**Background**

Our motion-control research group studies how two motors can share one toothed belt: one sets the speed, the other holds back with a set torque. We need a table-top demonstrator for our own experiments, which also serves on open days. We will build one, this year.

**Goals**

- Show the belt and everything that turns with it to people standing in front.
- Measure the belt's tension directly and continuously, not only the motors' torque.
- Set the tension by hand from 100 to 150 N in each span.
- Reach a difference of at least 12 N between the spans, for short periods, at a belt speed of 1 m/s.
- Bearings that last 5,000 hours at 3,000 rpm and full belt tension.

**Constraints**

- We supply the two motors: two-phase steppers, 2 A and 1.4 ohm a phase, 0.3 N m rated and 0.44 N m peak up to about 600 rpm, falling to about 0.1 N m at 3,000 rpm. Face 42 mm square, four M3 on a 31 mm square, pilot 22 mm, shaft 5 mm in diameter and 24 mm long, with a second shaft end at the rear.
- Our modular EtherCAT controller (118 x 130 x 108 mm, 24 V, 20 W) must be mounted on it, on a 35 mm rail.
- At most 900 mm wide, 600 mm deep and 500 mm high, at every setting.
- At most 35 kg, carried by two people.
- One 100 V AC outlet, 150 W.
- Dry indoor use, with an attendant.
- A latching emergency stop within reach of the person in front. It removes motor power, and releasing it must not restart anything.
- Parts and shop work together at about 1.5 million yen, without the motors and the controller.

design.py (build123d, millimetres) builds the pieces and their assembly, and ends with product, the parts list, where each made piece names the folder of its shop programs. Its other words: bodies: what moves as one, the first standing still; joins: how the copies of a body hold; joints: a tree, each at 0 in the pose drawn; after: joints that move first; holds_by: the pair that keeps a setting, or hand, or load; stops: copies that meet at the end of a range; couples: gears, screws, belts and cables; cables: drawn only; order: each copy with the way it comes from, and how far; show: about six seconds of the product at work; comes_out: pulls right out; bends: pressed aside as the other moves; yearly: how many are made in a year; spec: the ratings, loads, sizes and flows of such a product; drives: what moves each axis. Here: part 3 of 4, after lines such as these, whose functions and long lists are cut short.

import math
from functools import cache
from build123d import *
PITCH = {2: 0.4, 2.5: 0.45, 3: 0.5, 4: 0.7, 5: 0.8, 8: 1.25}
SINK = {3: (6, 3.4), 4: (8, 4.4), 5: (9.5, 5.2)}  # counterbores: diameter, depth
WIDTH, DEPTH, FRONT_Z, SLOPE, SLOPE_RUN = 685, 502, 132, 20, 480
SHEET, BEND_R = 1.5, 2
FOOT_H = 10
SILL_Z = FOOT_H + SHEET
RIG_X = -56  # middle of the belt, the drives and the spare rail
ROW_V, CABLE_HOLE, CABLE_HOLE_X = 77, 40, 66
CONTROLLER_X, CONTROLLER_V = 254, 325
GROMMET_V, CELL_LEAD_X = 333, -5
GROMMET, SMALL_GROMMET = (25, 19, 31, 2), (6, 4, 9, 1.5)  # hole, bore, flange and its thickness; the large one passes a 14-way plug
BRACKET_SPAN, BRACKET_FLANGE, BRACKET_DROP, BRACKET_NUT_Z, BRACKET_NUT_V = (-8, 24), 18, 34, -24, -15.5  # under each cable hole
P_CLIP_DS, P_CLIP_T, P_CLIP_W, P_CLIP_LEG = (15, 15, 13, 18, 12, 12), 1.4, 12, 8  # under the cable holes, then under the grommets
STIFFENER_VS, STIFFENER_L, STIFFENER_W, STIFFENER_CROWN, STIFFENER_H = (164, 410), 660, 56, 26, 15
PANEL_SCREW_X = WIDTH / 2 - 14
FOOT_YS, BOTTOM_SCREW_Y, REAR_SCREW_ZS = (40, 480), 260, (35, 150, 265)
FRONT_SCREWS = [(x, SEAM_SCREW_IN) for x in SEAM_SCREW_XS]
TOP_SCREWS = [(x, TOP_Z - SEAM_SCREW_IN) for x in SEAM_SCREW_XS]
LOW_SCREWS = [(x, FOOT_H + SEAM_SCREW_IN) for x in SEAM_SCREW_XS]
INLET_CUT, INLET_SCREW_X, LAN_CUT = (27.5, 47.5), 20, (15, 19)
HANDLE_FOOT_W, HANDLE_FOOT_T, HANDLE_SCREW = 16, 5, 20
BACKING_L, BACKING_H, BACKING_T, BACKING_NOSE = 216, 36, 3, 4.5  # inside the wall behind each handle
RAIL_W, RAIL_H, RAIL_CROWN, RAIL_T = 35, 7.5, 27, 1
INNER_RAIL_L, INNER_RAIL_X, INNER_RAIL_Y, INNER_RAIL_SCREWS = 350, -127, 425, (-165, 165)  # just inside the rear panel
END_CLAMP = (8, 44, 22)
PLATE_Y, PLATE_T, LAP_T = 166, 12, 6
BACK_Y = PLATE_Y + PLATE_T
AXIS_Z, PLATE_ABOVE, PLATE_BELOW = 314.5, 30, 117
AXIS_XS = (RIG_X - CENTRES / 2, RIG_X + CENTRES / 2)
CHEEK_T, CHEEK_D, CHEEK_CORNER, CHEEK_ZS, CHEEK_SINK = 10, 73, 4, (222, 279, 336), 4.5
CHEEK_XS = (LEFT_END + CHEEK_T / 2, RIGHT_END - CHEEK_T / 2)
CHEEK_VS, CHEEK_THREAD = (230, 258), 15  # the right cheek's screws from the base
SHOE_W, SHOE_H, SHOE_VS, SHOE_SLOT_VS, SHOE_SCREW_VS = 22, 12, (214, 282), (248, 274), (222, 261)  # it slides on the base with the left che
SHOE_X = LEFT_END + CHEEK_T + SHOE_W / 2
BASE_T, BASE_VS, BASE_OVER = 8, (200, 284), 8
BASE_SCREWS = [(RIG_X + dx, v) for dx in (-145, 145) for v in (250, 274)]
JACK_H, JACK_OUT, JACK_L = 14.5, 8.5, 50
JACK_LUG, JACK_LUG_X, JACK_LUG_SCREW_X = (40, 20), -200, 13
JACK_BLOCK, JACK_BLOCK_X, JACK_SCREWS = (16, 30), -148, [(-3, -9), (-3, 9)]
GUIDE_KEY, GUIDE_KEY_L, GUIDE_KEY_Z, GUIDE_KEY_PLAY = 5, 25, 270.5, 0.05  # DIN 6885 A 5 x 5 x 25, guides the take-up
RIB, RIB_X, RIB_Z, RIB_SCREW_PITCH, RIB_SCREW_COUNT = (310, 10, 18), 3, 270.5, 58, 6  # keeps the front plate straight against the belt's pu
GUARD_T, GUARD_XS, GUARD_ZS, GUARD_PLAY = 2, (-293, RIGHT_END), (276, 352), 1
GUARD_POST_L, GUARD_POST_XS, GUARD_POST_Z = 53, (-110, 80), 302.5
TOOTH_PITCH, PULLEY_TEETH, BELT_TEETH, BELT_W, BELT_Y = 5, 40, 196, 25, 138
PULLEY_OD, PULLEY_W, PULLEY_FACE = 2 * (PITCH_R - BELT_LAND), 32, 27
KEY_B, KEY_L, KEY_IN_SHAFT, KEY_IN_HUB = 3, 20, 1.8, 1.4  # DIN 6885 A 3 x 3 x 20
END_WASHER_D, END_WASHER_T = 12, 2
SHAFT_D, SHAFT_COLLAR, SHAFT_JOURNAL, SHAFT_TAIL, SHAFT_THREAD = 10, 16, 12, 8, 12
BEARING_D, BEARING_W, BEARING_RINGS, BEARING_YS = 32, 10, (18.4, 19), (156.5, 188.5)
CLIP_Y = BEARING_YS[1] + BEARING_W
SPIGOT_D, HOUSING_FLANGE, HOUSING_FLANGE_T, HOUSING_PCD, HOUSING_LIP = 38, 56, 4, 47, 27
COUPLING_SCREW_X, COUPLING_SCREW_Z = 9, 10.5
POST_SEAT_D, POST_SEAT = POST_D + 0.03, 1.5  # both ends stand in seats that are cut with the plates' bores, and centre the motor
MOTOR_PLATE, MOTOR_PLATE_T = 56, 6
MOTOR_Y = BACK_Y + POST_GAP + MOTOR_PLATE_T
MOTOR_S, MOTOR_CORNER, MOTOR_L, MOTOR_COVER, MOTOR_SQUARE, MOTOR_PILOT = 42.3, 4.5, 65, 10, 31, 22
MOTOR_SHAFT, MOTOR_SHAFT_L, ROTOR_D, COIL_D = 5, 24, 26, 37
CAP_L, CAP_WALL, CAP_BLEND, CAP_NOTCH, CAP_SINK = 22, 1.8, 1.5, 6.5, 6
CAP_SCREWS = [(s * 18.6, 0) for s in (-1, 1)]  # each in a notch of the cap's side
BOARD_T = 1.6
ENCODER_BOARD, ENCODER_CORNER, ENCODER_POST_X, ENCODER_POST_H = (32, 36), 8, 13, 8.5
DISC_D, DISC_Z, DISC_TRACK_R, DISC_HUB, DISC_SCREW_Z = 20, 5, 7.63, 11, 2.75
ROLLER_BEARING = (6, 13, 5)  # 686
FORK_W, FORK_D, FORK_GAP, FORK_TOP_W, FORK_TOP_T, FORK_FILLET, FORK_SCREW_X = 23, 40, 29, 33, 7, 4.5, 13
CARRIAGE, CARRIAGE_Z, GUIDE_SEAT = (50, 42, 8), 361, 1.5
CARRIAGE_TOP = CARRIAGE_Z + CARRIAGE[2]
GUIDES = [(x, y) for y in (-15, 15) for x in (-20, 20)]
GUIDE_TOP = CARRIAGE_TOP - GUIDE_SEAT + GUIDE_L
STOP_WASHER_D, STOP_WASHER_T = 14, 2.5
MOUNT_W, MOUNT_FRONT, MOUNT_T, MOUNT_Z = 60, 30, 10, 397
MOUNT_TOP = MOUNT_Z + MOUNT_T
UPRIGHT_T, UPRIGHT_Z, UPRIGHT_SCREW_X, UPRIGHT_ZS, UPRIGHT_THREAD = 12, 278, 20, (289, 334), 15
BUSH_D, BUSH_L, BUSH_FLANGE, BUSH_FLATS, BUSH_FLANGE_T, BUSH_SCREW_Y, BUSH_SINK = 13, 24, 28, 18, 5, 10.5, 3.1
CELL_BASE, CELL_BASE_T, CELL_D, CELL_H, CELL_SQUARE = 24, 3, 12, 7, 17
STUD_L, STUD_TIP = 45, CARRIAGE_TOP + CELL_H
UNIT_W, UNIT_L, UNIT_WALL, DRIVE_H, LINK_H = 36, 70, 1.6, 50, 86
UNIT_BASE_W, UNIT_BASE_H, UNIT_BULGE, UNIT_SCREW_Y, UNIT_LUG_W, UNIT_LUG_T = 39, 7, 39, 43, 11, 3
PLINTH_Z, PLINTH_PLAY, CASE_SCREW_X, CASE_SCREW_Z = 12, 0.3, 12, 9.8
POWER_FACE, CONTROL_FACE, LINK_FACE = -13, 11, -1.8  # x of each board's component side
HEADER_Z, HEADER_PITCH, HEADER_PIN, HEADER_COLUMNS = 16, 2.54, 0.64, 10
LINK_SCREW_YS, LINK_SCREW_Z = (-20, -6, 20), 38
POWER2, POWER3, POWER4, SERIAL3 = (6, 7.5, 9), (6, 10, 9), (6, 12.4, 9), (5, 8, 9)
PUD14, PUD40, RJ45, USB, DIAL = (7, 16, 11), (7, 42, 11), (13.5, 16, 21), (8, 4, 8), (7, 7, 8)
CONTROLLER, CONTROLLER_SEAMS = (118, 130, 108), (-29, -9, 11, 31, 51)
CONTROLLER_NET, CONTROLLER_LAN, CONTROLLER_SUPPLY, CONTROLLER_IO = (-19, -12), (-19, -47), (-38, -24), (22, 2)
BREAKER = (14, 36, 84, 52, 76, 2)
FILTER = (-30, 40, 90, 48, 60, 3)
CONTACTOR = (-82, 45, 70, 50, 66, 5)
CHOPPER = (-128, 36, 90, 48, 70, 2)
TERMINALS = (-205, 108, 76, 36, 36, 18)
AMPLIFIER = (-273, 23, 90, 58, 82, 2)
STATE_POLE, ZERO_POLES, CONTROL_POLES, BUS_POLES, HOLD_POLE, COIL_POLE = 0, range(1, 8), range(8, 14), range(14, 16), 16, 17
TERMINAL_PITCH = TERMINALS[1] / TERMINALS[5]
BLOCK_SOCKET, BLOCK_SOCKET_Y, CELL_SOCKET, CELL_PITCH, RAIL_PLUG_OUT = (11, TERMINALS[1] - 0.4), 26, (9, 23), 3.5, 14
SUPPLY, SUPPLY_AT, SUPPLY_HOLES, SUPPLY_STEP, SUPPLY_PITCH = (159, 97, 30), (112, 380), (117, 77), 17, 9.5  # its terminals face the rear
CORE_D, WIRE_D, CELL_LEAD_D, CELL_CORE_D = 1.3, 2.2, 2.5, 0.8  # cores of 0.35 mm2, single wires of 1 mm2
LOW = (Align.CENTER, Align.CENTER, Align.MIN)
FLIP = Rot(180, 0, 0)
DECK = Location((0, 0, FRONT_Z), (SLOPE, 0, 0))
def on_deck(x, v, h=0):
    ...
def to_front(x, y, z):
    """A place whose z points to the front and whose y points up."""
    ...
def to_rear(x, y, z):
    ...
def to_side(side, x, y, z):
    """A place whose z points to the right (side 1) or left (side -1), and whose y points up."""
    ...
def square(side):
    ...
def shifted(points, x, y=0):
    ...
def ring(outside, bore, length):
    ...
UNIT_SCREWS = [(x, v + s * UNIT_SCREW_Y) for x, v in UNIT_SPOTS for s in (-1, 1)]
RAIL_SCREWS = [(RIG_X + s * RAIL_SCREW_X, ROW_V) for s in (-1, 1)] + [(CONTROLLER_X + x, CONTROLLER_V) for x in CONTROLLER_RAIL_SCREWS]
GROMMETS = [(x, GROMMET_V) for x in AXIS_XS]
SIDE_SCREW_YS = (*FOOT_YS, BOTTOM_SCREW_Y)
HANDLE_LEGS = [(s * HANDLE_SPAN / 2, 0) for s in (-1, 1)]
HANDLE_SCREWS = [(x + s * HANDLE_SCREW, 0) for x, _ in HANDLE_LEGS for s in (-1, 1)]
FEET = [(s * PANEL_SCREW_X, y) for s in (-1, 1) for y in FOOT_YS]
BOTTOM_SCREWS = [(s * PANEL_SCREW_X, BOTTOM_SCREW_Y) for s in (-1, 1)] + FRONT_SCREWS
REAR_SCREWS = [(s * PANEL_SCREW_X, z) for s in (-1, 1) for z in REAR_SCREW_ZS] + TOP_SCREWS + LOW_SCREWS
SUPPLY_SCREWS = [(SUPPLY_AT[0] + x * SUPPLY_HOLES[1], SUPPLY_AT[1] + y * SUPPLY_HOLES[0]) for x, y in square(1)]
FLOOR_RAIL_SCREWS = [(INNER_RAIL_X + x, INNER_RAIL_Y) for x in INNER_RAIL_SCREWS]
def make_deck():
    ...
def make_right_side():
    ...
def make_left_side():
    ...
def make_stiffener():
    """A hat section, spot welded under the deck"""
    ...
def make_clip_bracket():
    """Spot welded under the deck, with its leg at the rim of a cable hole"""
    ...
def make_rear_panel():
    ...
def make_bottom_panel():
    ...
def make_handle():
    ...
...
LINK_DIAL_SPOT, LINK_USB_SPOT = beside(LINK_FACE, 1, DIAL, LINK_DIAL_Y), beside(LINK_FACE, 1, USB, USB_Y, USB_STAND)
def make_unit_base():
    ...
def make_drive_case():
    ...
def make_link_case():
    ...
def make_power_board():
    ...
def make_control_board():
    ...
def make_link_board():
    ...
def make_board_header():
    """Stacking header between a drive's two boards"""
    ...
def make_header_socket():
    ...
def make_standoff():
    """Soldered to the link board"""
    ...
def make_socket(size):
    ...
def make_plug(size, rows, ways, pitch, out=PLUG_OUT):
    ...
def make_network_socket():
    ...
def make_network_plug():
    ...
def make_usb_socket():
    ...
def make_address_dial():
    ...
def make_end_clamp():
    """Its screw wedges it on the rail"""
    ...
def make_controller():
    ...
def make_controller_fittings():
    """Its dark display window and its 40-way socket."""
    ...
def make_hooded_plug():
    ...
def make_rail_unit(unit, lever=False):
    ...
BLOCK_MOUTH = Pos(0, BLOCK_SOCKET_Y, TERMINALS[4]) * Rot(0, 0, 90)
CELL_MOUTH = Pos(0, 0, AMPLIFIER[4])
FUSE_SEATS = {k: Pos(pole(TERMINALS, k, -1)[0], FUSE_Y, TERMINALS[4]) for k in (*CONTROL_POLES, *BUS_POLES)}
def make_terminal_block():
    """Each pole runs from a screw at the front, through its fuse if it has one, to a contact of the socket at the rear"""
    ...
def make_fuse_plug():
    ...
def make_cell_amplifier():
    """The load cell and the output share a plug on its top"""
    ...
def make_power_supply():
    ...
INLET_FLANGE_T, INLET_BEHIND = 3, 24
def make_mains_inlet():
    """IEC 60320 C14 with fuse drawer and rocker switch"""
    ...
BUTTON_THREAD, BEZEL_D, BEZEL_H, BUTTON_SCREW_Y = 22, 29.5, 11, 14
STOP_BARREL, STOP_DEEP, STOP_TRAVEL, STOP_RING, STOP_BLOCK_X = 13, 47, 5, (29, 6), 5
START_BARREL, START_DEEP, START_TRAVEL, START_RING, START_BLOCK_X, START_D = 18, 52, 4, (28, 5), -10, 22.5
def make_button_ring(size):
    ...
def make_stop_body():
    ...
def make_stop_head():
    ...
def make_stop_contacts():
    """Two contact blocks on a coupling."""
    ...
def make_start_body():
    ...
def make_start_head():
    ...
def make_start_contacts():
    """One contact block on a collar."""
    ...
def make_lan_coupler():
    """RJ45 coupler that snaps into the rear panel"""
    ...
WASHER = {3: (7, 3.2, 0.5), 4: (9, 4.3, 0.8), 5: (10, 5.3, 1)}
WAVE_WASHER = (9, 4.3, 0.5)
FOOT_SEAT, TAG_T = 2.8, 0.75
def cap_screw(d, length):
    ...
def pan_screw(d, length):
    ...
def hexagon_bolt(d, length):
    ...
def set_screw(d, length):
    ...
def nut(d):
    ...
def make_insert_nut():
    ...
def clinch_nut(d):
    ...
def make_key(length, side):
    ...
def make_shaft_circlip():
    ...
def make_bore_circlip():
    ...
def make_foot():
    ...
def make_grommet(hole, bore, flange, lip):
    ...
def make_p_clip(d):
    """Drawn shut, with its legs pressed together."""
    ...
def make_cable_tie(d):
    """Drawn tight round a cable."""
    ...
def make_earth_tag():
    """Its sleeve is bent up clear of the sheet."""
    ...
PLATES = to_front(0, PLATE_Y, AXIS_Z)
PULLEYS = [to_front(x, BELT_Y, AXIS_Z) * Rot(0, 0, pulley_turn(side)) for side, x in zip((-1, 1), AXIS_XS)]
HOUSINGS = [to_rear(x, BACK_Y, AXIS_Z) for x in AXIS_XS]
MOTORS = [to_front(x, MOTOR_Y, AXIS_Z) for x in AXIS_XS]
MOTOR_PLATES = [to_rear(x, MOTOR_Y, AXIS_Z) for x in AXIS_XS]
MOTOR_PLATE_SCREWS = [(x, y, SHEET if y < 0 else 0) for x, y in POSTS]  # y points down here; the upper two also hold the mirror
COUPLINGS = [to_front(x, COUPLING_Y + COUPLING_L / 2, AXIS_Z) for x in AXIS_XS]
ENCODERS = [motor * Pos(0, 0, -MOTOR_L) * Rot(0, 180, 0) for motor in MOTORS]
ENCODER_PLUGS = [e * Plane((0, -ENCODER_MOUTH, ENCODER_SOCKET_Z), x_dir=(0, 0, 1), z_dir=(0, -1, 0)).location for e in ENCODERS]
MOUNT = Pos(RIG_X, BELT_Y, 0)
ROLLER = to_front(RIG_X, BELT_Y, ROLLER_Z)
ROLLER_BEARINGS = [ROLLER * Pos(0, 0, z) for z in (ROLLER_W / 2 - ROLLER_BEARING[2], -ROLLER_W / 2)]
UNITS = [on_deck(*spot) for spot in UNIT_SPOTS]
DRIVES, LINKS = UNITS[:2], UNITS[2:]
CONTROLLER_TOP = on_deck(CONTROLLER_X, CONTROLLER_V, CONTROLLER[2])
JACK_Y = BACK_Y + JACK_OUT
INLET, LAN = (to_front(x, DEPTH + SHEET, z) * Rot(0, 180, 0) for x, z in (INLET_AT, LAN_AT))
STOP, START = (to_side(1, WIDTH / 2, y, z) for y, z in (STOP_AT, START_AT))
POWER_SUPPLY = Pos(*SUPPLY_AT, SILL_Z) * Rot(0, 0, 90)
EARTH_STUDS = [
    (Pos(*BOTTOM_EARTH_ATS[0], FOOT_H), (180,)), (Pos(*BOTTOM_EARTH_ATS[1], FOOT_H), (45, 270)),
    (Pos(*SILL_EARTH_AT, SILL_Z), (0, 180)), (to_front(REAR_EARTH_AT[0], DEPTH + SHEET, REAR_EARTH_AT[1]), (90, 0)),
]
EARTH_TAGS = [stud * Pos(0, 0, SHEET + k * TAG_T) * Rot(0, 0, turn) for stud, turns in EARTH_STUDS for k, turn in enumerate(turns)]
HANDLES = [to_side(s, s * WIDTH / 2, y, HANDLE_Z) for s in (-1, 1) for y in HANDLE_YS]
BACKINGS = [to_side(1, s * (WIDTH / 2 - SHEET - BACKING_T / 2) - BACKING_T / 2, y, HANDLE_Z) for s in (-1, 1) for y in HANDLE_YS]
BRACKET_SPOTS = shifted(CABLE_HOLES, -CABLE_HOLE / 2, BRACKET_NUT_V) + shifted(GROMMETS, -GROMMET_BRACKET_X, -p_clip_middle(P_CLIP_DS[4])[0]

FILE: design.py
BRACKETS = [on_deck(x, v, -SHEET) for x, v in BRACKET_SPOTS]
P_CLIPS = [bracket * to_side(1, 0, 0, BRACKET_NUT_Z) for bracket in BRACKETS]
RAIL_ROW_ENDS = (AMPLIFIER[0] - (AMPLIFIER[1] + END_CLAMP[0]) / 2, BREAKER[0] + (BREAKER[1] + END_CLAMP[0]) / 2)
END_CLAMPS = [Pos(x, INNER_RAIL_Y, SILL_Z) for x in RAIL_ROW_ENDS] + [on_deck(CONTROLLER_X + s * (CONTROLLER[0] + END_CLAMP[0]) / 2, CONTROLLER_V) for s in (-1, 1)]


def each(places, spots, z=0):
    """The spots (x, y) at height z in each of the places."""
    return [place * Pos(x, y, z) for place in places for x, y in spots]


def on_rail(unit):
    return Pos(unit[0], INNER_RAIL_Y, SILL_Z)


def on_drives(*spots):
    return each(DRIVES, spots, DRIVE_H)


def on_links(*spots):
    return each(LINKS, spots, LINK_H)


BLOCK_PLUG, CELL_PLUG = on_rail(TERMINALS) * BLOCK_MOUTH, on_rail(AMPLIFIER) * CELL_MOUTH
CONTROLLER_POLE = CONTROL_POLES[4]
POWER4_PLACES = on_drives(MOTOR_SPOT) + on_links(LINK_SUPPLY_SPOT)
PUD14_PLACES = on_drives(ENCODER_SPOT) + on_links(LINK_SIGNAL_SPOT) + ENCODER_PLUGS
NETWORK_PLACES = on_links(*LINK_NET_SPOTS)
SIDE_NUTS = [
    [Pos(s * PANEL_SCREW_X, y, SILL_Z + SHEET) for y in SIDE_SCREW_YS] + [to_front(s * PANEL_SCREW_X, DEPTH - SHEET, z) for z in REAR_SCREW_ZS]
    for s in (-1, 1)
]

if __name__ == "__main__":
    stiffener, bracket, handle, handle_foot, backing = make_stiffener(), make_clip_bracket(), make_handle(), make_handle_foot(), make_handle_backing()
    pulley, flange, shaft, key, end_washer = make_pulley(), make_pulley_flange(), make_pulley_shaft(), make_key(KEY_L, KEY_B), make_end_washer()
    housing, spacer, shaft_spacer, shaft_clip, bore_clip = make_bearing_housing(), make_bearing_spacer(), make_shaft_spacer(), make_shaft_circlip(), make_bore_circlip()
    inner_ring, outer_ring = ring(BEARING_RINGS[0], SHAFT_JOURNAL, BEARING_W), ring(BEARING_D, BEARING_RINGS[1], BEARING_W)
    roller_inner, roller_outer = ring(8.2, *ROLLER_BEARING[::2]), ring(ROLLER_BEARING[1], 8.6, ROLLER_BEARING[2])
    post, motor_plate, coupling = make_motor_post(), make_motor_plate(), make_coupling()
    guard_post, coupling_guard, coupling_mirror = make_guard_post(), make_coupling_guard(), make_coupling_mirror()
    covers, stator, winding, rotor, motor_bearing = make_motor_covers(), make_motor_stator(), make_motor_winding(), make_motor_rotor(), ring(16, MOTOR_SHAFT, 5)
    disc, disc_screw, encoder_board, cap = make_code_disc(), set_screw(2, 3), make_encoder_board(), make_encoder_cap()
    bush, guide, stop_washer = make_ball_bush(), make_guide_shaft(), make_stop_washer()
    unit_base, drive_case, link_case = make_unit_base(), make_drive_case(), make_link_case()
    power_board, control_board, link_board = make_power_board(), make_control_board(), make_link_board()
    header, header_socket, standoff = make_board_header(), make_header_socket(), make_standoff()
    power2, power3, power4, serial3, pud14, pud40 = map(make_socket, (POWER2, POWER3, POWER4, SERIAL3, PUD14, PUD40))
    serial3_plug, fuse_plug = make_plug(SERIAL3, 1, 3, 2), make_fuse_plug()
    power3_plug, power4_plug, pud14_plug, pud40_plug = make_plug(POWER3, 1, 3, 2.5), make_plug(POWER4, 1, 4, 2.5), make_plug(PUD14, 2, 7, 2), make_plug(PUD40, 2, 20, 2)
    network_socket, network_plug, usb, dial = make_network_socket(), make_network_plug(), make_usb_socket(), make_address_dial()
    washer3, washer4, washer5, wave_washer = ring(*WASHER[3]), ring(*WASHER[4]), ring(*WASHER[5]), ring(*WAVE_WASHER)
    foot, grommet, tag, end_clamp = make_foot(), make_grommet(*GROMMET), make_earth_tag(), make_end_clamp()
    drive_clip, motor_clip = make_p_clip(P_CLIP_DS[0]), make_p_clip(P_CLIP_DS[4])
    floor, plates_back = Pos(0, 0, FOOT_H), Pos(0, 0, -PLATE_T) * FLIP
    assembly = Compound(children=[
        Location((0, 0, 0)) * make_deck(),  # Deck-1
        Location((-WIDTH / 2, 0, 0)) * make_left_side(),  # Left side-1
        Location((WIDTH / 2, 0, 0)) * make_right_side(),  # Right side-1
        *[on_deck(0, v, -SHEET) * FLIP * stiffener for v in STIFFENER_VS],  # Stiffener
        *[on_deck(x, v, -SHEET) * FLIP * clinch_nut(4) for x, v in UNIT_SCREWS + RAIL_SCREWS],  # Deck nut
        *[on_deck(x, v, -SHEET) * FLIP * clinch_nut(5) for x, v in BASE_SCREWS],  # Frame nut
        *[Pos(x, y, SILL_Z + SHEET) * clinch_nut(4) for x, y in FRONT_SCREWS],  # Sill nut
        *[to_front(x, DEPTH - SHEET, z) * clinch_nut(4) for x, z in TOP_SCREWS],  # Ridge nut
        *[place * clinch_nut(4) for places in SIDE_NUTS for place in places],  # Side nut
        *[place * backing for place in BACKINGS],  # Handle backing
        *[place * FLIP * clinch_nut(5) for place in each(HANDLES, HANDLE_SCREWS, -SHEET - BACKING_T)],  # Handle nut
        *[place * handle for place in HANDLES],  # Handle
        *[place * handle_foot for place in each(HANDLES, HANDLE_LEGS)],  # Handle foot
        *[place * pan_screw(5, 12) for place in each(HANDLES, HANDLE_SCREWS, HANDLE_FOOT_T)],  # Handle screw
        *[on_deck(x, v) * grommet for x, v in GROMMETS],  # Grommet
        on_deck(CELL_LEAD_X, GROMMET_V) * make_grommet(*SMALL_GROMMET),  # Small grommet-1
        on_deck(CELL_LEAD_X, GROMMET_V, -5) * make_cable_tie(CELL_LEAD_D),  # Cell lead tie-1
        *[place * bracket for place in BRACKETS],  # Clip bracket
        *[place * Pos(0, 0, -SHEET) * FLIP * clinch_nut(5) for place in P_CLIPS],  # Bracket nut
        *[place * drive_clip for place in P_CLIPS[:2]],  # Drive cable clip
        P_CLIPS[2] * make_p_clip(P_CLIP_DS[2]),  # Left link cable clip-1
        P_CLIPS[3] * make_p_clip(P_CLIP_DS[3]),  # Right link cable clip-1
        *[place * motor_clip for place in P_CLIPS[4:]],  # Motor cable clip
        *[place * Pos(0, 0, 2 * P_CLIP_T) * washer5 for place in P_CLIPS],  # Clip washer
        *[place * Pos(0, 0, 2 * P_CLIP_T + WASHER[5][2]) * pan_screw(5, 8) for place in P_CLIPS],  # Clip screw
        to_front(0, DEPTH + SHEET, 0) * make_rear_panel(),  # Rear panel-1
        *[to_rear(x, DEPTH + SHEET, z) * pan_screw(4, 6) for x, z in REAR_SCREWS],  # Rear screw
        INLET * make_mains_inlet(),  # Mains inlet-1
        *[INLET * Pos(s * INLET_SCREW_X, 0, INLET_FLANGE_T) * pan_screw(3, 10) for s in (-1, 1)],  # Inlet screw
        *[INLET * Pos(s * INLET_SCREW_X, 0, -SHEET) * FLIP * nut(3) for s in (-1, 1)],  # Inlet nut
        STOP * make_stop_body(),  # Stop button body-1
        STOP * make_stop_head(),  # Stop button head-1
        STOP * make_button_ring(STOP_RING),  # Stop button ring-1
        STOP * make_stop_contacts(),  # Stop button contacts-1
        START * make_start_body(),  # Start button body-1
        START * make_start_head(),  # Start button head-1
        START * make_button_ring(START_RING),  # Start button ring-1
        START * make_start_contacts(),  # Start button contacts-1
        LAN * make_lan_coupler(),  # Network coupler-1
        floor * make_bottom_panel(),  # Bottom panel-1
        *[floor * Pos(x, y) * FLIP * pan_screw(4, 6) for x, y in BOTTOM_SCREWS],  # Bottom screw
        *[floor * Pos(x, y) * foot for x, y in FEET],  # Foot
        *[floor * Pos(x, y, -FOOT_SEAT) * FLIP * pan_screw(4, 10) for x, y in FEET],  # Foot screw
        *[to_front(x, DEPTH - SHEET, z) * clinch_nut(4) for x, z in LOW_SCREWS],  # Flange nut
        POWER_SUPPLY * make_power_supply(),  # Power supply-1
        *[floor * Pos(x, y) * FLIP * washer3 for x, y in SUPPLY_SCREWS],  # Supply washer
        *[floor * Pos(x, y, -WASHER[3][2]) * FLIP * pan_screw(3, 4) for x, y in SUPPLY_SCREWS],  # Supply screw
        *[floor * Pos(x, y) * FLIP * clinch_nut(4) for x, y in FLOOR_RAIL_SCREWS],  # Rail nut
        Location((INNER_RAIL_X, INNER_RAIL_Y, SILL_Z)) * make_inner_rail(),  # Inner rail-1
        *[Pos(x, y, SILL_Z + RAIL_T) * pan_screw(4, 6) for x, y in FLOOR_RAIL_SCREWS],  # Inner rail screw
        on_rail(BREAKER) * make_rail_unit(BREAKER, lever=True),  # Breaker-1
        on_rail(FILTER) * make_rail_unit(FILTER),  # Mains filter-1
        on_rail(CONTACTOR) * make_rail_unit(CONTACTOR),  # Contactor-1
        on_rail(CHOPPER) * make_rail_unit(CHOPPER),  # Brake chopper-1
        on_rail(TERMINALS) * make_terminal_block(),  # Terminal block-1
        *[on_rail(TERMINALS) * FUSE_SEATS[k] * fuse_plug for k in BUS_POLES],  # Bus fuse
        *[on_rail(TERMINALS) * FUSE_SEATS[k] * fuse_plug for k in CONTROL_POLES if k != CONTROLLER_POLE],  # Branch fuse
        on_rail(TERMINALS) * FUSE_SEATS[CONTROLLER_POLE] * fuse_plug,  # Controller fuse-1
        BLOCK_PLUG * make_plug(BLOCK_SOCKET, 1, TERMINALS[5], TERMINAL_PITCH, RAIL_PLUG_OUT),  # Deck plug-1
        on_rail(AMPLIFIER) * make_cell_amplifier(),  # Cell amplifier-1
        CELL_PLUG * make_plug(CELL_SOCKET, 1, 6, CELL_PITCH, RAIL_PLUG_OUT),  # Cell plug-1
        *[place * end_clamp for place in END_CLAMPS],  # End clamp
        *[stud * Cylinder(4 / 2, 12, align=LOW) for stud, _ in EARTH_STUDS],  # Earth stud
        *[place * tag for place in EARTH_TAGS],  # Earth tag
        *[stud * Pos(0, 0, SHEET + len(turns) * TAG_T) * wave_washer for stud, turns in EARTH_STUDS],  # Earth washer
        *[stud * Pos(0, 0, SHEET + len(turns) * TAG_T + WAVE_WASHER[2]) * nut(4) for stud, turns in EARTH_STUDS],  # Earth nut
        PLATES * make_front_plate(),  # Front plate-1
        PLATES * make_short_plate(),  # Short plate-1
        PLATES * make_joint_plate(),  # Joint plate-1
        PLATES * Pos(*GUIDE_KEY_AT, -LAP_T - GUIDE_KEY / 2) * make_key(GUIDE_KEY_L, GUIDE_KEY),  # Guide key-1
        to_rear(RIB_X, BACK_Y, RIB_Z) * make_back_rib(),  # Back rib-1
        *[PLATES * Pos(x, y, -RIB[2]) * plates_back * cap_screw(4, 25) for x, y in RIB_SCREWS],  # Rib screw
        *[PLATES * Pos(x, y) * plates_back * washer5 for x, y in JOINT_SCREWS],  # Joint washer
        *[PLATES * Pos(x, y, -WASHER[5][2]) * plates_back * hexagon_bolt(5, 12) for x, y in JOINT_SCREWS],  # Joint screw
        to_side(1, CHEEK_XS[0], BACK_Y, AXIS_Z) * make_left_cheek(),  # Left cheek-1
        to_side(1, CHEEK_XS[1], BACK_Y, AXIS_Z) * make_right_cheek(),  # Right cheek-1
        *[place * cap_screw(5, 20) for place in each([PLATES], CHEEK_SCREWS[0] + CHEEK_SCREWS[1], -CHEEK_SINK)],  # Cheek screw
        DECK * make_frame_base(),  # Frame base-1
        *[on_deck(CHEEK_XS[1], v, SINK[5][1]) * FLIP * cap_screw(5, 12) for v in CHEEK_VS],  # Base screw
        on_deck(SHOE_X, 0, BASE_T) * make_cheek_shoe(),  # Cheek shoe-1
        *[on_deck(SHOE_X, 0, BASE_T) * place * cap_screw(5, 30) for place in SHOE_HOLES],  # Shoe screw
        *[on_deck(x, v, BASE_T + SHOE_H) * washer5 for x, v in SHOE_CLAMPS],  # Take-up washer
        *[on_deck(x, v, BASE_T + SHOE_H + WASHER[5][2]) * cap_screw(5, 20) for x, v in SHOE_CLAMPS],  # Take-up screw
        *[on_deck(x, v, BASE_T) * cap_screw(5, 14) for x, v in BASE_SCREWS],  # Frame screw
        to_rear(JACK_LUG_X, BACK_Y, AXIS_Z) * make_tension_lug(),  # Tension lug-1

        to_rear(JACK_BLOCK_X, BACK_Y, AXIS_Z) * make_tension_block(),  # Tension block-1
        *[PLATES * Pos(x, y, -JACK_H) * plates_back * cap_screw(4, 20) for x, y in LUG_SCREWS + BLOCK_SCREWS],  # Block screw
        to_side(1, JACK_LUG_X + JACK_LUG[0] / 2 + JACK_L, JACK_Y, AXIS_Z) * hexagon_bolt(5, JACK_L),  # Jack screw-1
        to_side(1, JACK_BLOCK_X + JACK_BLOCK[0] / 2, JACK_Y, AXIS_Z) * nut(5),  # Jack nut-1
        *[place * housing for place in HOUSINGS],  # Bearing housing
        *[place * cap_screw(4, 16) for place in each(HOUSINGS, HOUSING_SCREWS, HOUSING_FLANGE_T)],  # Housing screw
        *[to_rear(x, y, AXIS_Z) * outer_ring for x in AXIS_XS for y in BEARING_YS],  # Shaft bearing outer
        *[to_rear(x, y, AXIS_Z) * inner_ring for x in AXIS_XS for y in BEARING_YS],  # Shaft bearing inner
        *[to_rear(x, BEARING_YS[0] + BEARING_W, AXIS_Z) * spacer for x in AXIS_XS],  # Bearing spacer
        *[to_rear(x, BEARING_YS[0] + BEARING_W, AXIS_Z) * shaft_spacer for x in AXIS_XS],  # Shaft spacer
        *[to_rear(x, CLIP_Y + 0.05, AXIS_Z) * bore_clip for x in AXIS_XS],  # Bore circlip
        *[to_rear(x, CLIP_Y + 0.05, AXIS_Z) * shaft_clip for x in AXIS_XS],  # Shaft circlip
        *[place * Pos(0, 0, -KEY_Z) * shaft for place in PULLEYS],  # Pulley shaft
        *[place * Location((SHAFT_D / 2 - KEY_IN_SHAFT, 0, 0), (0, 90, 0)) * key for place in PULLEYS],  # Key
        *[place * pulley for place in PULLEYS],  # Pulley
        *[place * face * flange for place in PULLEYS for face in FLANGES],  # Pulley flange
        *[place * Pos(0, 0, PULLEY_W / 2) * end_washer for place in PULLEYS],  # End washer
        *[place * Pos(0, 0, PULLEY_W / 2 + END_WASHER_T) * cap_screw(4, 12) for place in PULLEYS],  # End screw
        to_front(RIG_X, BELT_Y, AXIS_Z) * make_belt(),  # Belt-1
        *[place * guard_post for place in each([PLATES], GUARD_POSTS)],  # Guard post
        *[PLATES * Pos(x, y) * plates_back * cap_screw(4, 20) for x, y in GUARD_POSTS],  # Guard post screw
        PLATES * make_belt_guard(),  # Belt guard-1
        *[place * pan_screw(4, 8) for place in each([PLATES], GUARD_POSTS, GUARD_POST_L + GUARD_T)],  # Guard screw
        *[place * post for place in each(HOUSINGS, POSTS, -POST_SEAT)],  # Motor post
        *[place * cap_screw(4, 16) for x in AXIS_XS for place in each([PLATES], shifted(POSTS, x), -SINK[4][1])],  # Post screw
        *[place * motor_plate for place in MOTOR_PLATES],  # Motor plate
        *[place * Pos(*spot) * cap_screw(4, 12) for place in MOTOR_PLATES for spot in MOTOR_PLATE_SCREWS],  # Motor plate screw
        *[place * cap_screw(3, 10) for place in each(MOTORS, square(MOTOR_SQUARE), MOTOR_PLATE_T)],  # Motor screw
        *[place * coupling_guard for place in COUPLINGS],  # Coupling guard
        *[Pos(x, MOTOR_Y, AXIS_Z) * coupling_mirror for x in AXIS_XS],  # Coupling mirror
        *[place * coupling for place in COUPLINGS],  # Coupling
        *[place * to_rear(COUPLING_SCREW_X, 5, s * COUPLING_SCREW_Z) * cap_screw(3, 12) for place in COUPLINGS for s in (1, -1)],  # Coupling screw
        *[place * covers for place in MOTORS],  # Motor covers
        *[place * stator for place in MOTORS],  # Motor stator
        *[place * winding for place in MOTORS],  # Motor winding
        *[place * rotor for place in MOTORS],  # Motor rotor
        *[place * Pos(0, 0, z) * motor_bearing for place in MOTORS for z in MOTOR_BEARING_ZS],  # Motor bearing
        *[place * disc for place in ENCODERS],  # Code disc
        *[place * to_rear(0, DISC_HUB / 2 - 0.01, DISC_SCREW_Z) * disc_screw for place in ENCODERS],  # Disc screw
        *[place * Pos(0, 0, ENCODER_POST_H + BOARD_T) * Rot(0, 180, 0) * encoder_board for place in ENCODERS],  # Encoder board
        *[place * pan_screw(2, 6) for place in each(ENCODERS, [(-ENCODER_POST_X, 0), (ENCODER_POST_X, 0)], ENCODER_POST_H + BOARD_T)],  # Encoder screw
        *[place * cap for place in ENCODERS],  # Encoder cap
        *[place * cap_screw(2.5, 20) for place in each(ENCODERS, CAP_SCREWS, CAP_L - CAP_SINK)],  # Cap screw
        to_front(RIG_X, BACK_Y, UPRIGHT_Z) * make_upright(),  # Upright-1
        *[PLATES * Pos(x, y, -UPRIGHT_T) * plates_back * cap_screw(5, 20) for x, y in UPRIGHT_SCREWS],  # Upright screw
        MOUNT * Pos(0, 0, MOUNT_TOP) * make_top_plate(),  # Top plate-1
        *[place * cap_screw(5, 16) for place in each([MOUNT], MOUNT_SCREWS, MOUNT_TOP - SINK[5][1])],  # Top plate screw
        *[place * bush for place in each([MOUNT], GUIDES, MOUNT_TOP)],  # Ball bush
        *[place * cap_screw(3, 8) for place in each([MOUNT], BUSH_SCREWS, MOUNT_TOP + BUSH_FLANGE_T - BUSH_SINK)],  # Bush screw
        MOUNT * Pos(0, 0, STUD_TIP + STUD_L) * set_screw(8, STUD_L),  # Setting stud-1
        MOUNT * Pos(0, 0, MOUNT_TOP) * nut(8),  # Lock nut-1
        MOUNT * Pos(0, 0, CARRIAGE_TOP) * make_carriage(),  # Carriage-1
        *[place * guide for place in each([MOUNT], GUIDES, CARRIAGE_TOP - GUIDE_SEAT)],  # Guide shaft
        *[place * FLIP * cap_screw(4, 10) for place in each([MOUNT], GUIDES, CARRIAGE_Z + SINK[4][1])],  # Guide screw
        *[place * stop_washer for place in each([MOUNT], GUIDES, GUIDE_TOP)],  # Stop washer
        *[place * cap_screw(4, 10) for place in each([MOUNT], GUIDES, GUIDE_TOP + STOP_WASHER_T)],  # Stop screw
        MOUNT * Pos(0, 0, CARRIAGE_TOP) * make_load_cell(),  # Load cell-1
        *[place * cap_screw(2.5, 8) for place in each([MOUNT], square(CELL_SQUARE), CARRIAGE_TOP + CELL_BASE_T)],  # Cell screw
        ROLLER * make_roller_fork(),  # Roller fork-1
        *[place * cap_screw(3, 10) for place in each([MOUNT], FORK_SCREWS, CARRIAGE_TOP - SINK[3][1])],  # Fork screw
        ROLLER * make_roller(),  # Roller-1
        *[place * roller_outer for place in ROLLER_BEARINGS],  # Roller bearing outer
        *[place * roller_inner for place in ROLLER_BEARINGS],  # Roller bearing inner
        ROLLER * Pos(0, 0, -ROLLER_SLEEVE[2] / 2) * make_roller_sleeve(),  # Roller sleeve-1
        ROLLER * Pos(0, 0, -FORK_GAP / 2) * make_roller_spacer(),  # Roller spacer-1
        ROLLER * make_roller_pin(),  # Roller pin-1
        ROLLER * Pos(0, 0, -FORK_D / 2) * FLIP * make_insert_nut(),  # Roller nut-1
        *[place * unit_base for place in UNITS],  # Unit base
        *[on_deck(x, v, UNIT_LUG_T) * washer4 for x, v in UNIT_SCREWS],  # Unit washer
        *[on_deck(x, v, UNIT_LUG_T + WASHER[4][2]) * pan_screw(4, 8) for x, v in UNIT_SCREWS],  # Unit screw
        *[place * drive_case for place in DRIVES],  # Drive case
        *[place * link_case for place in LINKS],  # Link case
        *[place * screw * pan_screw(2, 6) for place in UNITS for screw in CASE_SCREWS],  # Case screw
        *[place * to_side(1, POWER_FACE - BOARD_T, 0, PLINTH_Z) * power_board for place in DRIVES],  # Power board
        *[place * to_side(-1, CONTROL_FACE + BOARD_T, 0, PLINTH_Z) * control_board for place in DRIVES],  # Control board
        *[place * to_side(1, POWER_FACE, 0, HEADER_Z) * header for place in DRIVES],  # Board header
        *[place * to_side(-1, CONTROL_FACE, 0, HEADER_Z) * header_socket for place in DRIVES],  # Header socket
        *[place * to_side(1, LINK_BACK, 0, PLINTH_Z) * link_board for place in LINKS],  # Link board
        *[place * to_side(-1, LINK_BACK - STANDOFF_L, y, LINK_SCREW_Z) * standoff for place in LINKS for y in LINK_SCREW_YS],  # Standoff
        *[place * to_side(-1, -UNIT_W / 2, y, LINK_SCREW_Z) * pan_screw(2, 6) for place in LINKS for y in LINK_SCREW_YS],  # Standoff screw
        *[place * power2 for place in on_drives(BRAKE_SPOT)],  # Two way socket
        *[place * power3 for place in on_drives(SUPPLY_SPOT)],  # Three way socket
        *[place * serial3 for place in on_links(LINK_SERIAL_SPOT)],  # Serial socket
        *[place * power4 for place in POWER4_PLACES],  # Four way socket
        *[place * pud14 for place in PUD14_PLACES],  # Fourteen way socket
        *[place * pud40 for place in on_drives(SIGNAL_SPOT)],  # Forty way socket
        *[place * network_socket for place in NETWORK_PLACES],  # Network socket
        *[place * usb for place in on_drives(USB_SPOT) + on_links(LINK_USB_SPOT)],  # USB socket
        *[place * dial for place in on_links(LINK_DIAL_SPOT)],  # Address switch
        *[place * power3_plug for place in on_drives(SUPPLY_SPOT)],  # Three way plug
        *[place * serial3_plug for place in on_links(LINK_SERIAL_SPOT)],  # Serial plug
        *[place * power4_plug for place in POWER4_PLACES + [CONTROLLER_TOP * Pos(*CONTROLLER_SUPPLY)]],  # Four way plug
        *[place * pud14_plug for place in PUD14_PLACES],  # Fourteen way plug
        *[place * pud40_plug for place in on_drives(SIGNAL_SPOT)],  # Forty way plug
        *[place * network_plug for place in NETWORK_PLACES[1:] + [CONTROLLER_TOP * Pos(*CONTROLLER_NET)]],  # Network plug
        *[place * network_plug for place in (CONTROLLER_TOP * Pos(*CONTROLLER_LAN), LAN * Pos(0, 0, -30) * FLIP)],  # Service plug
        on_deck(RIG_X, ROW_V) * make_rail(),  # Rail-1
        on_deck(CONTROLLER_X, CONTROLLER_V) * make_controller_rail(),  # Controller rail-1
        *[on_deck(x, v, RAIL_T) * pan_screw(4, 6) for x, v in RAIL_SCREWS],  # Rail screw
        on_deck(CONTROLLER_X, CONTROLLER_V) * make_controller(),  # Controller-1
        CONTROLLER_TOP * make_controller_fittings(),  # Controller fittings-1
        CONTROLLER_TOP * Pos(*CONTROLLER_IO) * make_hooded_plug(),  # Hooded plug-1
    ])


# ================================================================ The product
def made(folder, material, finish, **more):
    return {"folder": folder, "material": material, "finish": finish, **more}


def bought(name, material, finish, grams, **more):
    return {"bought": name, "material": material, "finish": finish, "grams": grams, **more}


def tapped(d, *holes, pitch=None, male=False):
    return [{"male": male, "d": d, "pitch": pitch or PITCH[d], "from": list(start), "to": list(end)} for start, end in holes]


def some(name, *numbers):
    return [f"{name}-{n}" for n in numbers]


def span(name, first, last):
    return some(name, *range(first, last + 1))


CONSOLE, YELLOW, WHITE = "#47484b paint", "#e0a21c paint", "#ecebe2 plastic"
AL, STEEL, STAINLESS = "aluminium 6061-T6", "steel DC01", "stainless steel 303"
MOTOR = "two-phase hybrid stepper servo motor 42 x 65, 2 A, 1.4 ohm, 0.44 N m, double shaft 5"
STOP_BUTTON = "emergency stop switch for a 22 mm hole, latching 40 mm mushroom head, two break contacts 10 A"
START_BUTTON = "flush push button switch for a 22 mm hole, spring return, one make contact 10 A"
PLC = "modular motion controller 24 V 20 W, with EtherCAT master, I/O modules and rail clip"
PULLEY = "timing pulley HTD 5M, 40 teeth, 25 mm belt, no hub, two flanges, bore 10 H7, keyway 3"
STANDARD = {
    "CLINCH M4": ("Deck nut", "Sill nut", "Ridge nut", "Side nut", "Rail nut", "Flange nut"),
    "CLINCH M5": ("Frame nut", "Handle nut", "Bracket nut"),
    "STUD M4x12": ("Earth stud",),
    "ISO7045 M2x6": ("Encoder screw", "Standoff screw"),
    "ISO7045 M3x4": ("Supply screw",),
    "ISO7045 M3x10": ("Inlet screw",),
    "ISO7045 M4x6": ("Rear screw", "Bottom screw", "Inner rail screw", "Rail screw"),
    "ISO7045 M4x8": ("Unit screw", "Guard screw"),
    "ISO7045 M4x10": ("Foot screw",),
    "ISO7045 M5x8": ("Clip screw",),
    "ISO7045 M5x12": ("Handle screw",),
    "ISO4762 M2.5x8": ("Cell screw",),
    "ISO4762 M2.5x20": ("Cap screw",),
    "ISO4762 M3x8": ("Bush screw",),
    "ISO4762 M3x10": ("Motor screw", "Fork screw"),
    "ISO4762 M3x12": ("Coupling screw",),
    "ISO4762 M4x10": ("Guide screw", "Stop screw"),
    "ISO4762 M4x12": ("End screw", "Motor plate screw"),
    "ISO4762 M4x16": ("Housing screw", "Post screw"),
    "ISO4762 M4x20": ("Block screw", "Guard post screw"),
    "ISO4762 M4x25": ("Rib screw",),
    "ISO4762 M5x12": ("Base screw",),
    "ISO4762 M5x14": ("Frame screw",),
    "ISO4762 M5x16": ("Top plate screw",),
    "ISO4762 M5x20": ("Cheek screw", "Upright screw", "Take-up screw"),
    "ISO4762 M5x30": ("Shoe screw",),
    "ISO4017 M5x12": ("Joint screw",),
    "ISO4017 M5x50": ("Jack screw",),
    "ISO4026 M2x3": ("Disc screw",),
    "ISO4026 M8x45": ("Setting stud",),
    "ISO4032 M3": ("Inlet nut",),
    "ISO4032 M4": ("Earth nut",),
    "ISO4032 M5": ("Jack nut",),
    "ISO4032 M8": ("Lock nut",),
    "ISO7040 M5": ("Roller nut",),
    "ISO7089 M3": ("Supply washer",),
    "ISO7089 M4": ("Unit washer",),
    "ISO7089 M5": ("Joint washer", "Take-up washer", "Clip washer"),
    "DIN137 M4": ("Earth washer",),
    "BEARING 6201": ("Shaft bearing outer", "Shaft bearing inner"),
    "BEARING 686": ("Roller bearing outer", "Roller bearing inner"),
}
PIECES = {
    "Deck": made("deck", STEEL, CONSOLE),
    "Left side": made("left_side", STEEL, CONSOLE),
    "Right side": made("right_side", STEEL, CONSOLE),
    "Stiffener": made("stiffener", STEEL, CONSOLE),
    "Clip bracket": made("clip_bracket", STEEL, CONSOLE),
    "Handle backing": made("handle_backing", STEEL, CONSOLE),
    "Rear panel": made("rear_panel", STEEL, CONSOLE),
    "Bottom panel": made("bottom_panel", STEEL, CONSOLE),
    "Handle": made("handle", "stainless steel 304", "polished stainless steel"),
    "Handle foot": made("handle_foot", "stainless steel 304", "polished stainless steel"),
    "Rail": made("rail", "aluminium 6063-T6", "aluminium"),
    "Inner rail": made("inner_rail", "aluminium 6063-T6", "aluminium"),
    "Controller rail": made("controller_rail", "aluminium 6063-T6", "aluminium"),
    "Front plate": made("front_plate", AL, "black anodised"),
    "Short plate": made("short_plate", AL, "black anodised"),
    "Joint plate": made("joint_plate", AL, "black anodised"),
    "Left cheek": made("left_cheek", AL, "black anodised"),
    "Right cheek": made("right_cheek", AL, "black anodised"),
    "Cheek shoe": made("cheek_shoe", AL, "black anodised"),
    "Frame base": made("frame_base", AL, "black anodised"),
    "Tension lug": made("tension_lug", AL, "black anodised"),
    "Tension block": made("tension_block", AL, "black anodised", threads=tapped(5, [(s * JACK_BLOCK[0] / 2, 0, JACK_OUT) for s in (-1, 1)])),
    "Back rib": made("back_rib", AL, "black anodised"),
    "Guard post": made("guard_post", STAINLESS, "stainless steel"),
    "Belt guard": made("belt_guard", "PC", "clear plastic"),
    "Coupling guard": made("coupling_guard", "PC", "clear plastic"),
    "Coupling mirror": made("coupling_mirror", "stainless steel 304", "polished stainless steel"),
    "Bearing housing": made("bearing_housing", AL, "black anodised"),
    "Bearing spacer": made("bearing_spacer", AL, "aluminium"),
    "Pulley shaft": made("pulley_shaft", "alloy steel 42CrMo4", "blackened steel"),
    "Shaft spacer": made("shaft_spacer", STAINLESS, "stainless steel"),
    "End washer": made("end_washer", "steel C45", "blackened steel"),
    "Motor post": made("motor_post", STAINLESS, "stainless steel"),
    "Motor plate": made("motor_plate", AL, "black anodised"),
    "Encoder board": made("encoder_board", "FR4", "green plastic"),
    "Encoder cap": made("encoder_cap", "PA12", YELLOW),
    "Upright": made("upright", AL, "black anodised"),
    "Top plate": made("top_plate", AL, "black anodised", threads=tapped(8, ((0, 0, 0), (0, 0, -MOUNT_T)))),
    "Carriage": made("carriage", AL, "black anodised"),
    "Guide shaft": made("guide_shaft", "hardened shaft steel", "ground steel"),
    "Stop washer": made("stop_washer", STAINLESS, "stainless steel"),
    "Roller fork": made("roller_fork", AL, "black anodised"),
    "Roller": made("roller", AL, "black anodised"),
    "Roller sleeve": made("roller_sleeve", STAINLESS, "stainless steel"),
    "Roller spacer": made("roller_spacer", STAINLESS, "stainless steel"),
    "Roller pin": made("roller_pin", "steel C45", "blackened steel"),
    "Unit base": made("unit_base", AL, YELLOW),
    "Drive case": made("drive_case", "PA12", "#242427 plastic"),
    "Link case": made("link_case", "PA12", "#242427 plastic"),
    "Power board": made("power_board", "FR4", "green plastic"),
    "Control board": made("control_board", "FR4", "green plastic"),
    "Link board": made("link_board", "FR4", "green plastic"),
    **{name: {"bought": size, **({"finish": "stainless steel"} if size.startswith("ISO") else {})} for size, names in STANDARD.items() for name in names},
    "Case screw": {"bought": "ISO7045 M2x6", "finish": "blackened steel"},
    "Belt": bought("timing belt HTD 5M, round-tooth 5 mm, 25 wide, endless, 980 long, 196 teeth", "rubber", "#46474a rubber", 90, inside="#b8925f rubber", flexible=True),
    "Pulley": bought(PULLEY, "aluminium 6061", "aluminium", 229),
    "Pulley flange": bought(PULLEY, "aluminium 5052", "aluminium", 6.7),
    "Key": bought("parallel key DIN6885 A 3 x 3 x 20, steel C45", "steel C45", "bright steel", 1.4),
    "Guide key": bought("parallel key DIN6885 A 5 x 5 x 25, steel C45", "steel C45", "bright steel", 4.7),
    "Shaft circlip": bought("shaft circlip DIN 471 12 x 1, groove 11.5 x 1.1", "spring steel", "blackened spring steel", 0.5),
    "Bore circlip": bought("bore circlip DIN 472 32 x 1.2, groove 33.7 x 1.3", "spring steel", "blackened spring steel", 2.2),
    "Coupling": bought("flexible slit clamp coupling 30 x 30, bores 5 and 8, 2 N m", "aluminium", "aluminium", 45,
                       threads=tapped(3, *[((COUPLING_SCREW_X, -0.5, s * COUPLING_SCREW_Z), (COUPLING_SCREW_X, -11, s * COUPLING_SCREW_Z)) for s in (-1, 1)])),
    "Motor covers": bought(MOTOR, "die-cast aluminium", "aluminium", 60, threads=[
        *tapped(3, *[((x, y, 0), (x, y, -5)) for x, y in square(MOTOR_SQUARE)]),
        *tapped(2.5, *[((x, y, -MOTOR_L), (x, y, 6 - MOTOR_L)) for x, y in CAP_SCREWS]),
        *tapped(2, *[((s * ENCODER_POST_X, 0, -MOTOR_L - ENCODER_POST_H), (s * ENCODER_POST_X, 0, 6 - MOTOR_L - ENCODER_POST_H)) for s in (-1, 1)])]),
    "Motor stator": bought(MOTOR, "laminated steel", "#1d1d20 paint", 180),
    "Motor winding": bought(MOTOR, "copper", "copper", 55),
    "Motor rotor": bought(MOTOR, "steel", "ground steel", 95),
    "Motor bearing": bought(MOTOR, "bearing steel", "ground steel", 5),
    "Code disc": bought("reflective code disc 20 mm on an aluminium hub, bore 5, 400 lines", "aluminium", "chrome", 1,
                        threads=tapped(2, ((0, DISC_HUB / 2, DISC_SCREW_Z), (0, MOTOR_SHAFT / 2, DISC_SCREW_Z)))),
    "Ball bush": bought("slim linear ball bush 8 x 13 x 24, two-flat flange, 235 N", "bearing steel", "ground steel", 22),
    "Load cell": bought("button load cell 100 N on a square foot, with overload stop, 350 ohm bridge, 5 V", "stainless steel", "stainless steel", 16),
    "Grommet": bought("rubber grommet for a 25 mm hole, 25 x 19, 1.5 mm panel", "rubber", "black rubber", 2.9, flexible=True),
    "Small grommet": bought("rubber grommet for a 6 mm hole, 6 x 4, 1.5 mm panel", "rubber", "black rubber", 0.23, flexible=True),
    "Cell lead tie": bought("nylon cable tie 2.5 wide, 80 N, drawn tight and cut off", "pa66", "black plastic", 0.3),
    **{f"{name} cable clip": bought(f"nylon cable P-clip for a bundle of {d} mm, band 12 x 1.4, screw M5", "pa6", "black plastic", 1.5) for name, d in zip(("Drive", "Left link", "Right link", "Motor"), P_CLIP_DS[1:])},
    "Foot": bought("rubber foot 20 x 10, screw hole M4, 9 kg", "rubber", "black rubber", 3.4),
    "Mains inlet": bought("IEC appliance inlet with switch and fuse, C14, 10 A, screwed", "pa6", "black plastic", 30),  # its fuse: T 3.15 A
    "Stop button body": bought(STOP_BUTTON, "pa6", "yellow plastic", 14, threads=tapped(BUTTON_THREAD, ((0, 0, -STOP_BARREL), (0, 0, -0.5)), pitch=1.5, male=True)),
    "Stop button head": bought(STOP_BUTTON, "pa6", "red plastic", 14),
    "Stop button ring": bought(STOP_BUTTON, "pa6", "grey plastic", 4, threads=tapped(BUTTON_THREAD, ((0, 0, -SHEET - STOP_RING[1]), (0, 0, -SHEET)), pitch=1.5)),
    "Stop button contacts": bought(STOP_BUTTON, "pa6", "grey plastic", 28),
    "Start button body": bought(START_BUTTON, "pa66", "black plastic", 12, threads=tapped(BUTTON_THREAD, ((0, 0, 4 - START_BARREL), (0, 0, -SHEET)), pitch=1.5, male=True)),
    "Start button head": bought(START_BUTTON, "pc", "green plastic", 2.5),
    "Start button ring": bought(START_BUTTON, "pa66", "grey plastic", 3, threads=tapped(BUTTON_THREAD, ((0, 0, -SHEET - START_RING[1]), (0, 0, -SHEET)), pitch=1.5)),
    "Start button contacts": bought(START_BUTTON, "pa66", "grey plastic", 19),
    "Network coupler": bought("RJ45 panel coupler, snap-in", "pa6", "black plastic", 8),
    "Power supply": bought("enclosed power supply 24 V 150 W, 6.5 A, 159 x 97 x 30", "aluminium", "aluminium", 480,
                           threads=tapped(3, *[((x * SUPPLY_HOLES[0], y * SUPPLY_HOLES[1], 0), (x * SUPPLY_HOLES[0], y * SUPPLY_HOLES[1], 3)) for x, y in square(1)])),
    "Breaker": bought("circuit breaker 2 poles, 250 V 6 A, with rail clip", "pa6", "light grey plastic", 220),
    "Mains filter": bought("mains filter 250 V 6 A, with rail clip", "pa6", "grey plastic", 150),
    "Contactor": bought("contactor 4 poles, 16 A, coil 24 V DC 3 W with suppressor diode, with rail clip", "pa6", "dark grey plastic", 220),
    "Brake chopper": bought("shunt regulator for a 24 V motor bus, switches at 26.5 V, 6 A, with its braking resistor 4.3 ohm 25 W, with rail clip", "aluminium", "black anodised", 160),
    "Terminal block": bought("row of plug-in rail terminals, 18 poles at 6 mm, three bridged groups, 8 seats for fuse plugs, 2.5 mm2, 16 A, with rail clip", "pa6", "grey plastic", 130),
    **{f"{name} fuse": bought(f"fuse plug for a rail terminal, with fuse 5 x 20, T {amps} A", "pa6", "orange plastic", 4) for name, amps in (("Bus", 3.15), ("Branch", 1), ("Controller", 2))},
    "Deck plug": bought("coded plug for rail terminals, 18 ways at 6 mm, 16 A", "pa6", "green plastic", 30),
    "Cell amplifier": bought("load cell amplifier 24 V 1 W, output 0 to 10 V, with plug-in terminals and rail clip", "pa6", "green plastic", 110),
    "Cell plug": bought("coded terminal plug, 6 ways at 3.5 mm", "pa6", "green plastic", 4),
    "End clamp": bought("screw end clamp for a 35 mm rail, 8 wide", "pa6", "grey plastic", 9),
    "Earth tag": bought("insulated ring terminal for an M4 stud and 1.5 mm2", "copper, tinned", "tin", 0.6),
    "Controller": bought(PLC, "ABS", "#d8d1b8 plastic", 680),
    "Controller fittings": bought(PLC, "PC", "#191b26 plastic", 8),
    "Board header": bought("stacking pin header 2 x 10, 2.54 mm, 15.5 mm stack, 3 A", "pa6", "black plastic", 2.5),
    "Header socket": bought("board socket for a pin header 2 x 10, 2.54 mm, 8.5 high, 3 A", "pbt, glass-filled", "black plastic", 0.9),
    "Standoff": bought("solder standoff M2", "brass", "tin", 1.4, threads=tapped(2, ((0, 0, 0), (0, 0, -6)))),
    "Two way socket": bought("latching board socket 2 ways, 2.5 mm pitch, side entry, 6.5 A", "pa6", WHITE, 0.3),
    "Serial socket": bought("latching board socket 3 ways, 2 mm pitch, side entry, 2 A", "pa6", WHITE, 0.3),
    "Three way socket": bought("latching board socket 3 ways, 2.5 mm pitch, side entry, 6.5 A", "pa6", WHITE, 0.4),
    "Four way socket": bought("latching board socket 4 ways, 2.5 mm pitch, side entry, 6.5 A", "pa6", WHITE, 0.5),
    "Fourteen way socket": bought("board socket PUD 14 ways, side entry", "pa6", WHITE, 1),
    "Forty way socket": bought("board socket PUD 40 ways, side entry", "pa6", WHITE, 2.5),
    "Network socket": bought("RJ45 board socket with magnetics, shielded", "pa6", "nickel", 5),
    "USB socket": bought("mini USB board socket, upright", "pa6", "nickel", 1),
    "Address switch": bought("rotary code switch 16 positions, side entry", "pa6", WHITE, 0.6),
    "Serial plug": bought("latching crimp plug 3 ways, 2 mm pitch, 2 A", "pa6", WHITE, 0.2),
    "Three way plug": bought("latching crimp plug 3 ways, 2.5 mm pitch, 6.5 A", "pa6", WHITE, 0.3),
    "Four way plug": bought("latching crimp plug 4 ways, 2.5 mm pitch, 6.5 A", "pa6", WHITE, 0.4),
    "Fourteen way plug": bought("crimp plug PUD 14 ways", "pa6", WHITE, 0.8),
    "Forty way plug": bought("crimp plug PUD 40 ways", "pa6", WHITE, 2),
    "Network plug": bought("RJ45 plug with boot", "PC", "#2a2b30 plastic", 3),
    "Service plug": bought("RJ45 plug with boot", "PC", "#7fa8dc plastic", 3),
    "Hooded plug": bought("plug 40 ways with hood", "ABS", "#232325 plastic", 25),
}


def turning(n):
    """All that turns with pulley n."""
    pair = (2 * n - 1, 2 * n)
    return [f"{name}-{n}" for name in ("Pulley", "Pulley shaft", "Key", "End washer", "End screw", "Shaft spacer", "Shaft circlip", "Coupling", "Motor rotor", "Code disc", "Disc screw")] + [
        copy for name in ("Pulley flange", "Shaft bearing inner", "Coupling screw") for copy in some(name, *pair)]


def joined(how, to, *copies):
    return [[copy, to, how] for copy in copies]


def paired(how, firsts, seconds):
    return [[a, b, how] for a, b in zip(firsts, seconds)]


# What is soldered to each board
SOLDERED = {
    **{f"Power board-{n}": [f"Two way socket-{n}", f"Three way socket-{n}", f"Four way socket-{n}", f"USB socket-{n}", f"Board header-{n}"] for n in (1, 2)},
    **{f"Control board-{n}": [f"Fourteen way socket-{n}", f"Forty way socket-{n}", f"Header socket-{n}"] for n in (1, 2)},
    **{f"Link board-{n}": [*some("Network socket", 2 * n - 1, 2 * n), f"USB socket-{n + 2}", f"Address switch-{n}",
                           f"Four way socket-{n + 2}", f"Serial socket-{n}", f"Fourteen way socket-{n + 2}", *span("Standoff", 3 * n - 2, 3 * n)] for n in (1, 2)},
    **{f"Encoder board-{n}": [f"Fourteen way socket-{n + 4}"] for n in (1, 2)},
}
RAIL_UNITS = ["Breaker-1", "Mains filter-1", "Contactor-1", "Brake chopper-1", "Terminal block-1", "Cell amplifier-1"]
FUSES = [*span("Bus fuse", 1, 2), *span("Branch fuse", 1, 5), "Controller fuse-1"]
CONTROLLER_PLUGS = ["Four way plug-5", "Network plug-4", "Service plug-1", "Hooded plug-1"]
JOINS = [
    *joined("weld", "Deck-1", "Left side-1", "Right side-1"),  # corner seams, TIG, ground flush
    *joined("weld", "Deck-1", *span("Stiffener", 1, 2)),  # spot welds along both brims
    *joined("weld", "Deck-1", *span("Clip bracket", 1, 6)),  # spot welds
    *paired("weld", span("Handle backing", 1, 4), ["Left side-1"] * 2 + ["Right side-1"] * 2),  # spot welds
    *[join for n in range(1, 5) for join in joined("weld", f"Handle-{n}", *some("Handle foot", 2 * n - 1, 2 * n))],  # TIG
    *[join for n in range(1, 5) for join in joined("press", f"Handle backing-{n}", *span("Handle nut", 4 * n - 3, 4 * n))],
    *paired("press", span("Bracket nut", 1, 6), span("Clip bracket", 1, 6)),
    *joined("press", "Deck-1", *span("Deck nut", 1, 12), *span("Frame nut", 1, 4), *span("Sill nut", 1, 2), *span("Ridge nut", 1, 2), "Earth stud-3"),
    *joined("press", "Rear panel-1", "Earth stud-4"),
    *joined("press", "Left side-1", *span("Side nut", 1, 6)),
    *joined("press", "Right side-1", *span("Side nut", 7, 12)),
    *joined("press", "Bottom panel-1", *span("Rail nut", 1, 2), *span("Flange nut", 1, 2), *span("Earth stud", 1, 2)),
    *joined("snap", "Deck-1", *span("Grommet", 1, 2), "Small grommet-1"),
    *joined("snap", "Rear panel-1", "Network coupler-1"),
    # Units hook on their rail and are held by a sprung catch, so each comes off by itself; only the end clamps are screwed tight
    *joined("clamp", "Inner rail-1", *RAIL_UNITS, *span("End clamp", 1, 2)),
    *joined("clamp", "Controller rail-1", "Controller-1", *span("End clamp", 3, 4)),
    *paired("press", span("Shaft bearing inner", 1, 4), some("Pulley shaft", 1, 1, 2, 2)),
    *paired("snap", span("Bore circlip", 1, 2), span("Bearing housing", 1, 2)),
    *paired("snap", span("Shaft circlip", 1, 2), span("Pulley shaft", 1, 2)),
    *paired("press", span("Coupling guard", 1, 2), span("Bearing housing", 1, 2)),
    *paired("clamp", span("Coupling", 1, 2), span("Pulley shaft", 1, 2)),
    *paired("clamp", span("Coupling", 1, 2), span("Motor rotor", 1, 2)),
    *joined("press", "Roller-1", *span("Roller bearing outer", 1, 2)),
    *[join for board, parts in SOLDERED.items() for join in joined("solder", board, *parts)],
    *paired("press", span("Board header", 1, 2), span("Header socket", 1, 2)),
    *paired("press", span("Three way plug", 1, 2), span("Three way socket", 1, 2)),
    *paired("press", span("Serial plug", 1, 2), span("Serial socket", 1, 2)),
    *paired("press", span("Four way plug", 1, 4), span("Four way socket", 1, 4)),
    *paired("press", span("Fourteen way plug", 1, 6), span("Fourteen way socket", 1, 6)),
    *paired("press", span("Forty way plug", 1, 2), span("Forty way socket", 1, 2)),
    *paired("press", span("Network plug", 1, 3), span("Network socket", 2, 4)),
    *joined("press", "Controller-1", *CONTROLLER_PLUGS),
    *joined("press", "Network coupler-1", "Service plug-2"),
    *joined("press", "Terminal block-1", "Deck plug-1", *FUSES),
    *joined("press", "Cell amplifier-1", "Cell plug-1"),
]

LEFT, RIGHT, FRONT, REAR, BELOW, ABOVE = [-1, 0, 0], [1, 0, 0], [0, -1, 0], [0, 1, 0], [0, 0, -1], [0, 0, 1]
UP_SLOPE, OVER_DECK = list(Plane(DECK).y_dir), list(Plane(DECK).z_dir)
DOWN_SLOPE, UNDER_DECK = ([-c for c in way] for way in (UP_SLOPE, OVER_DECK))


def put(copies, way=None, travel=20):
    return {"put": [copies] if isinstance(copies, str) else copies, **({"from": way, "travel": travel} if way else {})}


def group(name, *steps):
    return {"group": name, "steps": list(steps)}


def side_steps(side, n, inward):
    backings = [step for k in (2 * n - 1, 2 * n) for step in (
        group(f"backing {k}", put(f"Handle backing-{k}"), put(span("Handle nut", 4 * k - 3, 4 * k), inward, 8)), put(f"@backing {k}", inward))]
    return group(side, put(f"{side.capitalize()}-1"), put(span("Side nut", 6 * n - 5, 6 * n - 3), ABOVE, 8), put(span("Side nut", 6 * n - 2, 6 * n), FRONT, 8), *backings)


def spindle_steps(n):
    bearings = [[f"Shaft bearing outer-{k}", f"Shaft bearing inner-{k}"] for k in (2 * n - 1, 2 * n)]
    return [
        group(f"shaft {n}", put(f"Pulley shaft-{n}"), put(bearings[0], REAR, 65), put([f"Shaft spacer-{n}", f"Bearing spacer-{n}"], REAR, 55), put(bearings[1], REAR, 35),
              put(f"Shaft circlip-{n}", REAR, 30), put(f"Key-{n}", list(Plane(PULLEYS[n - 1]).x_dir), 8)),
        group(f"spindle {n}", put(f"Bearing housing-{n}"), put(f"@shaft {n}", REAR, 85), put(f"Bore circlip-{n}", REAR, 30)),
        put(f"@spindle {n}", REAR, 70),
    ]
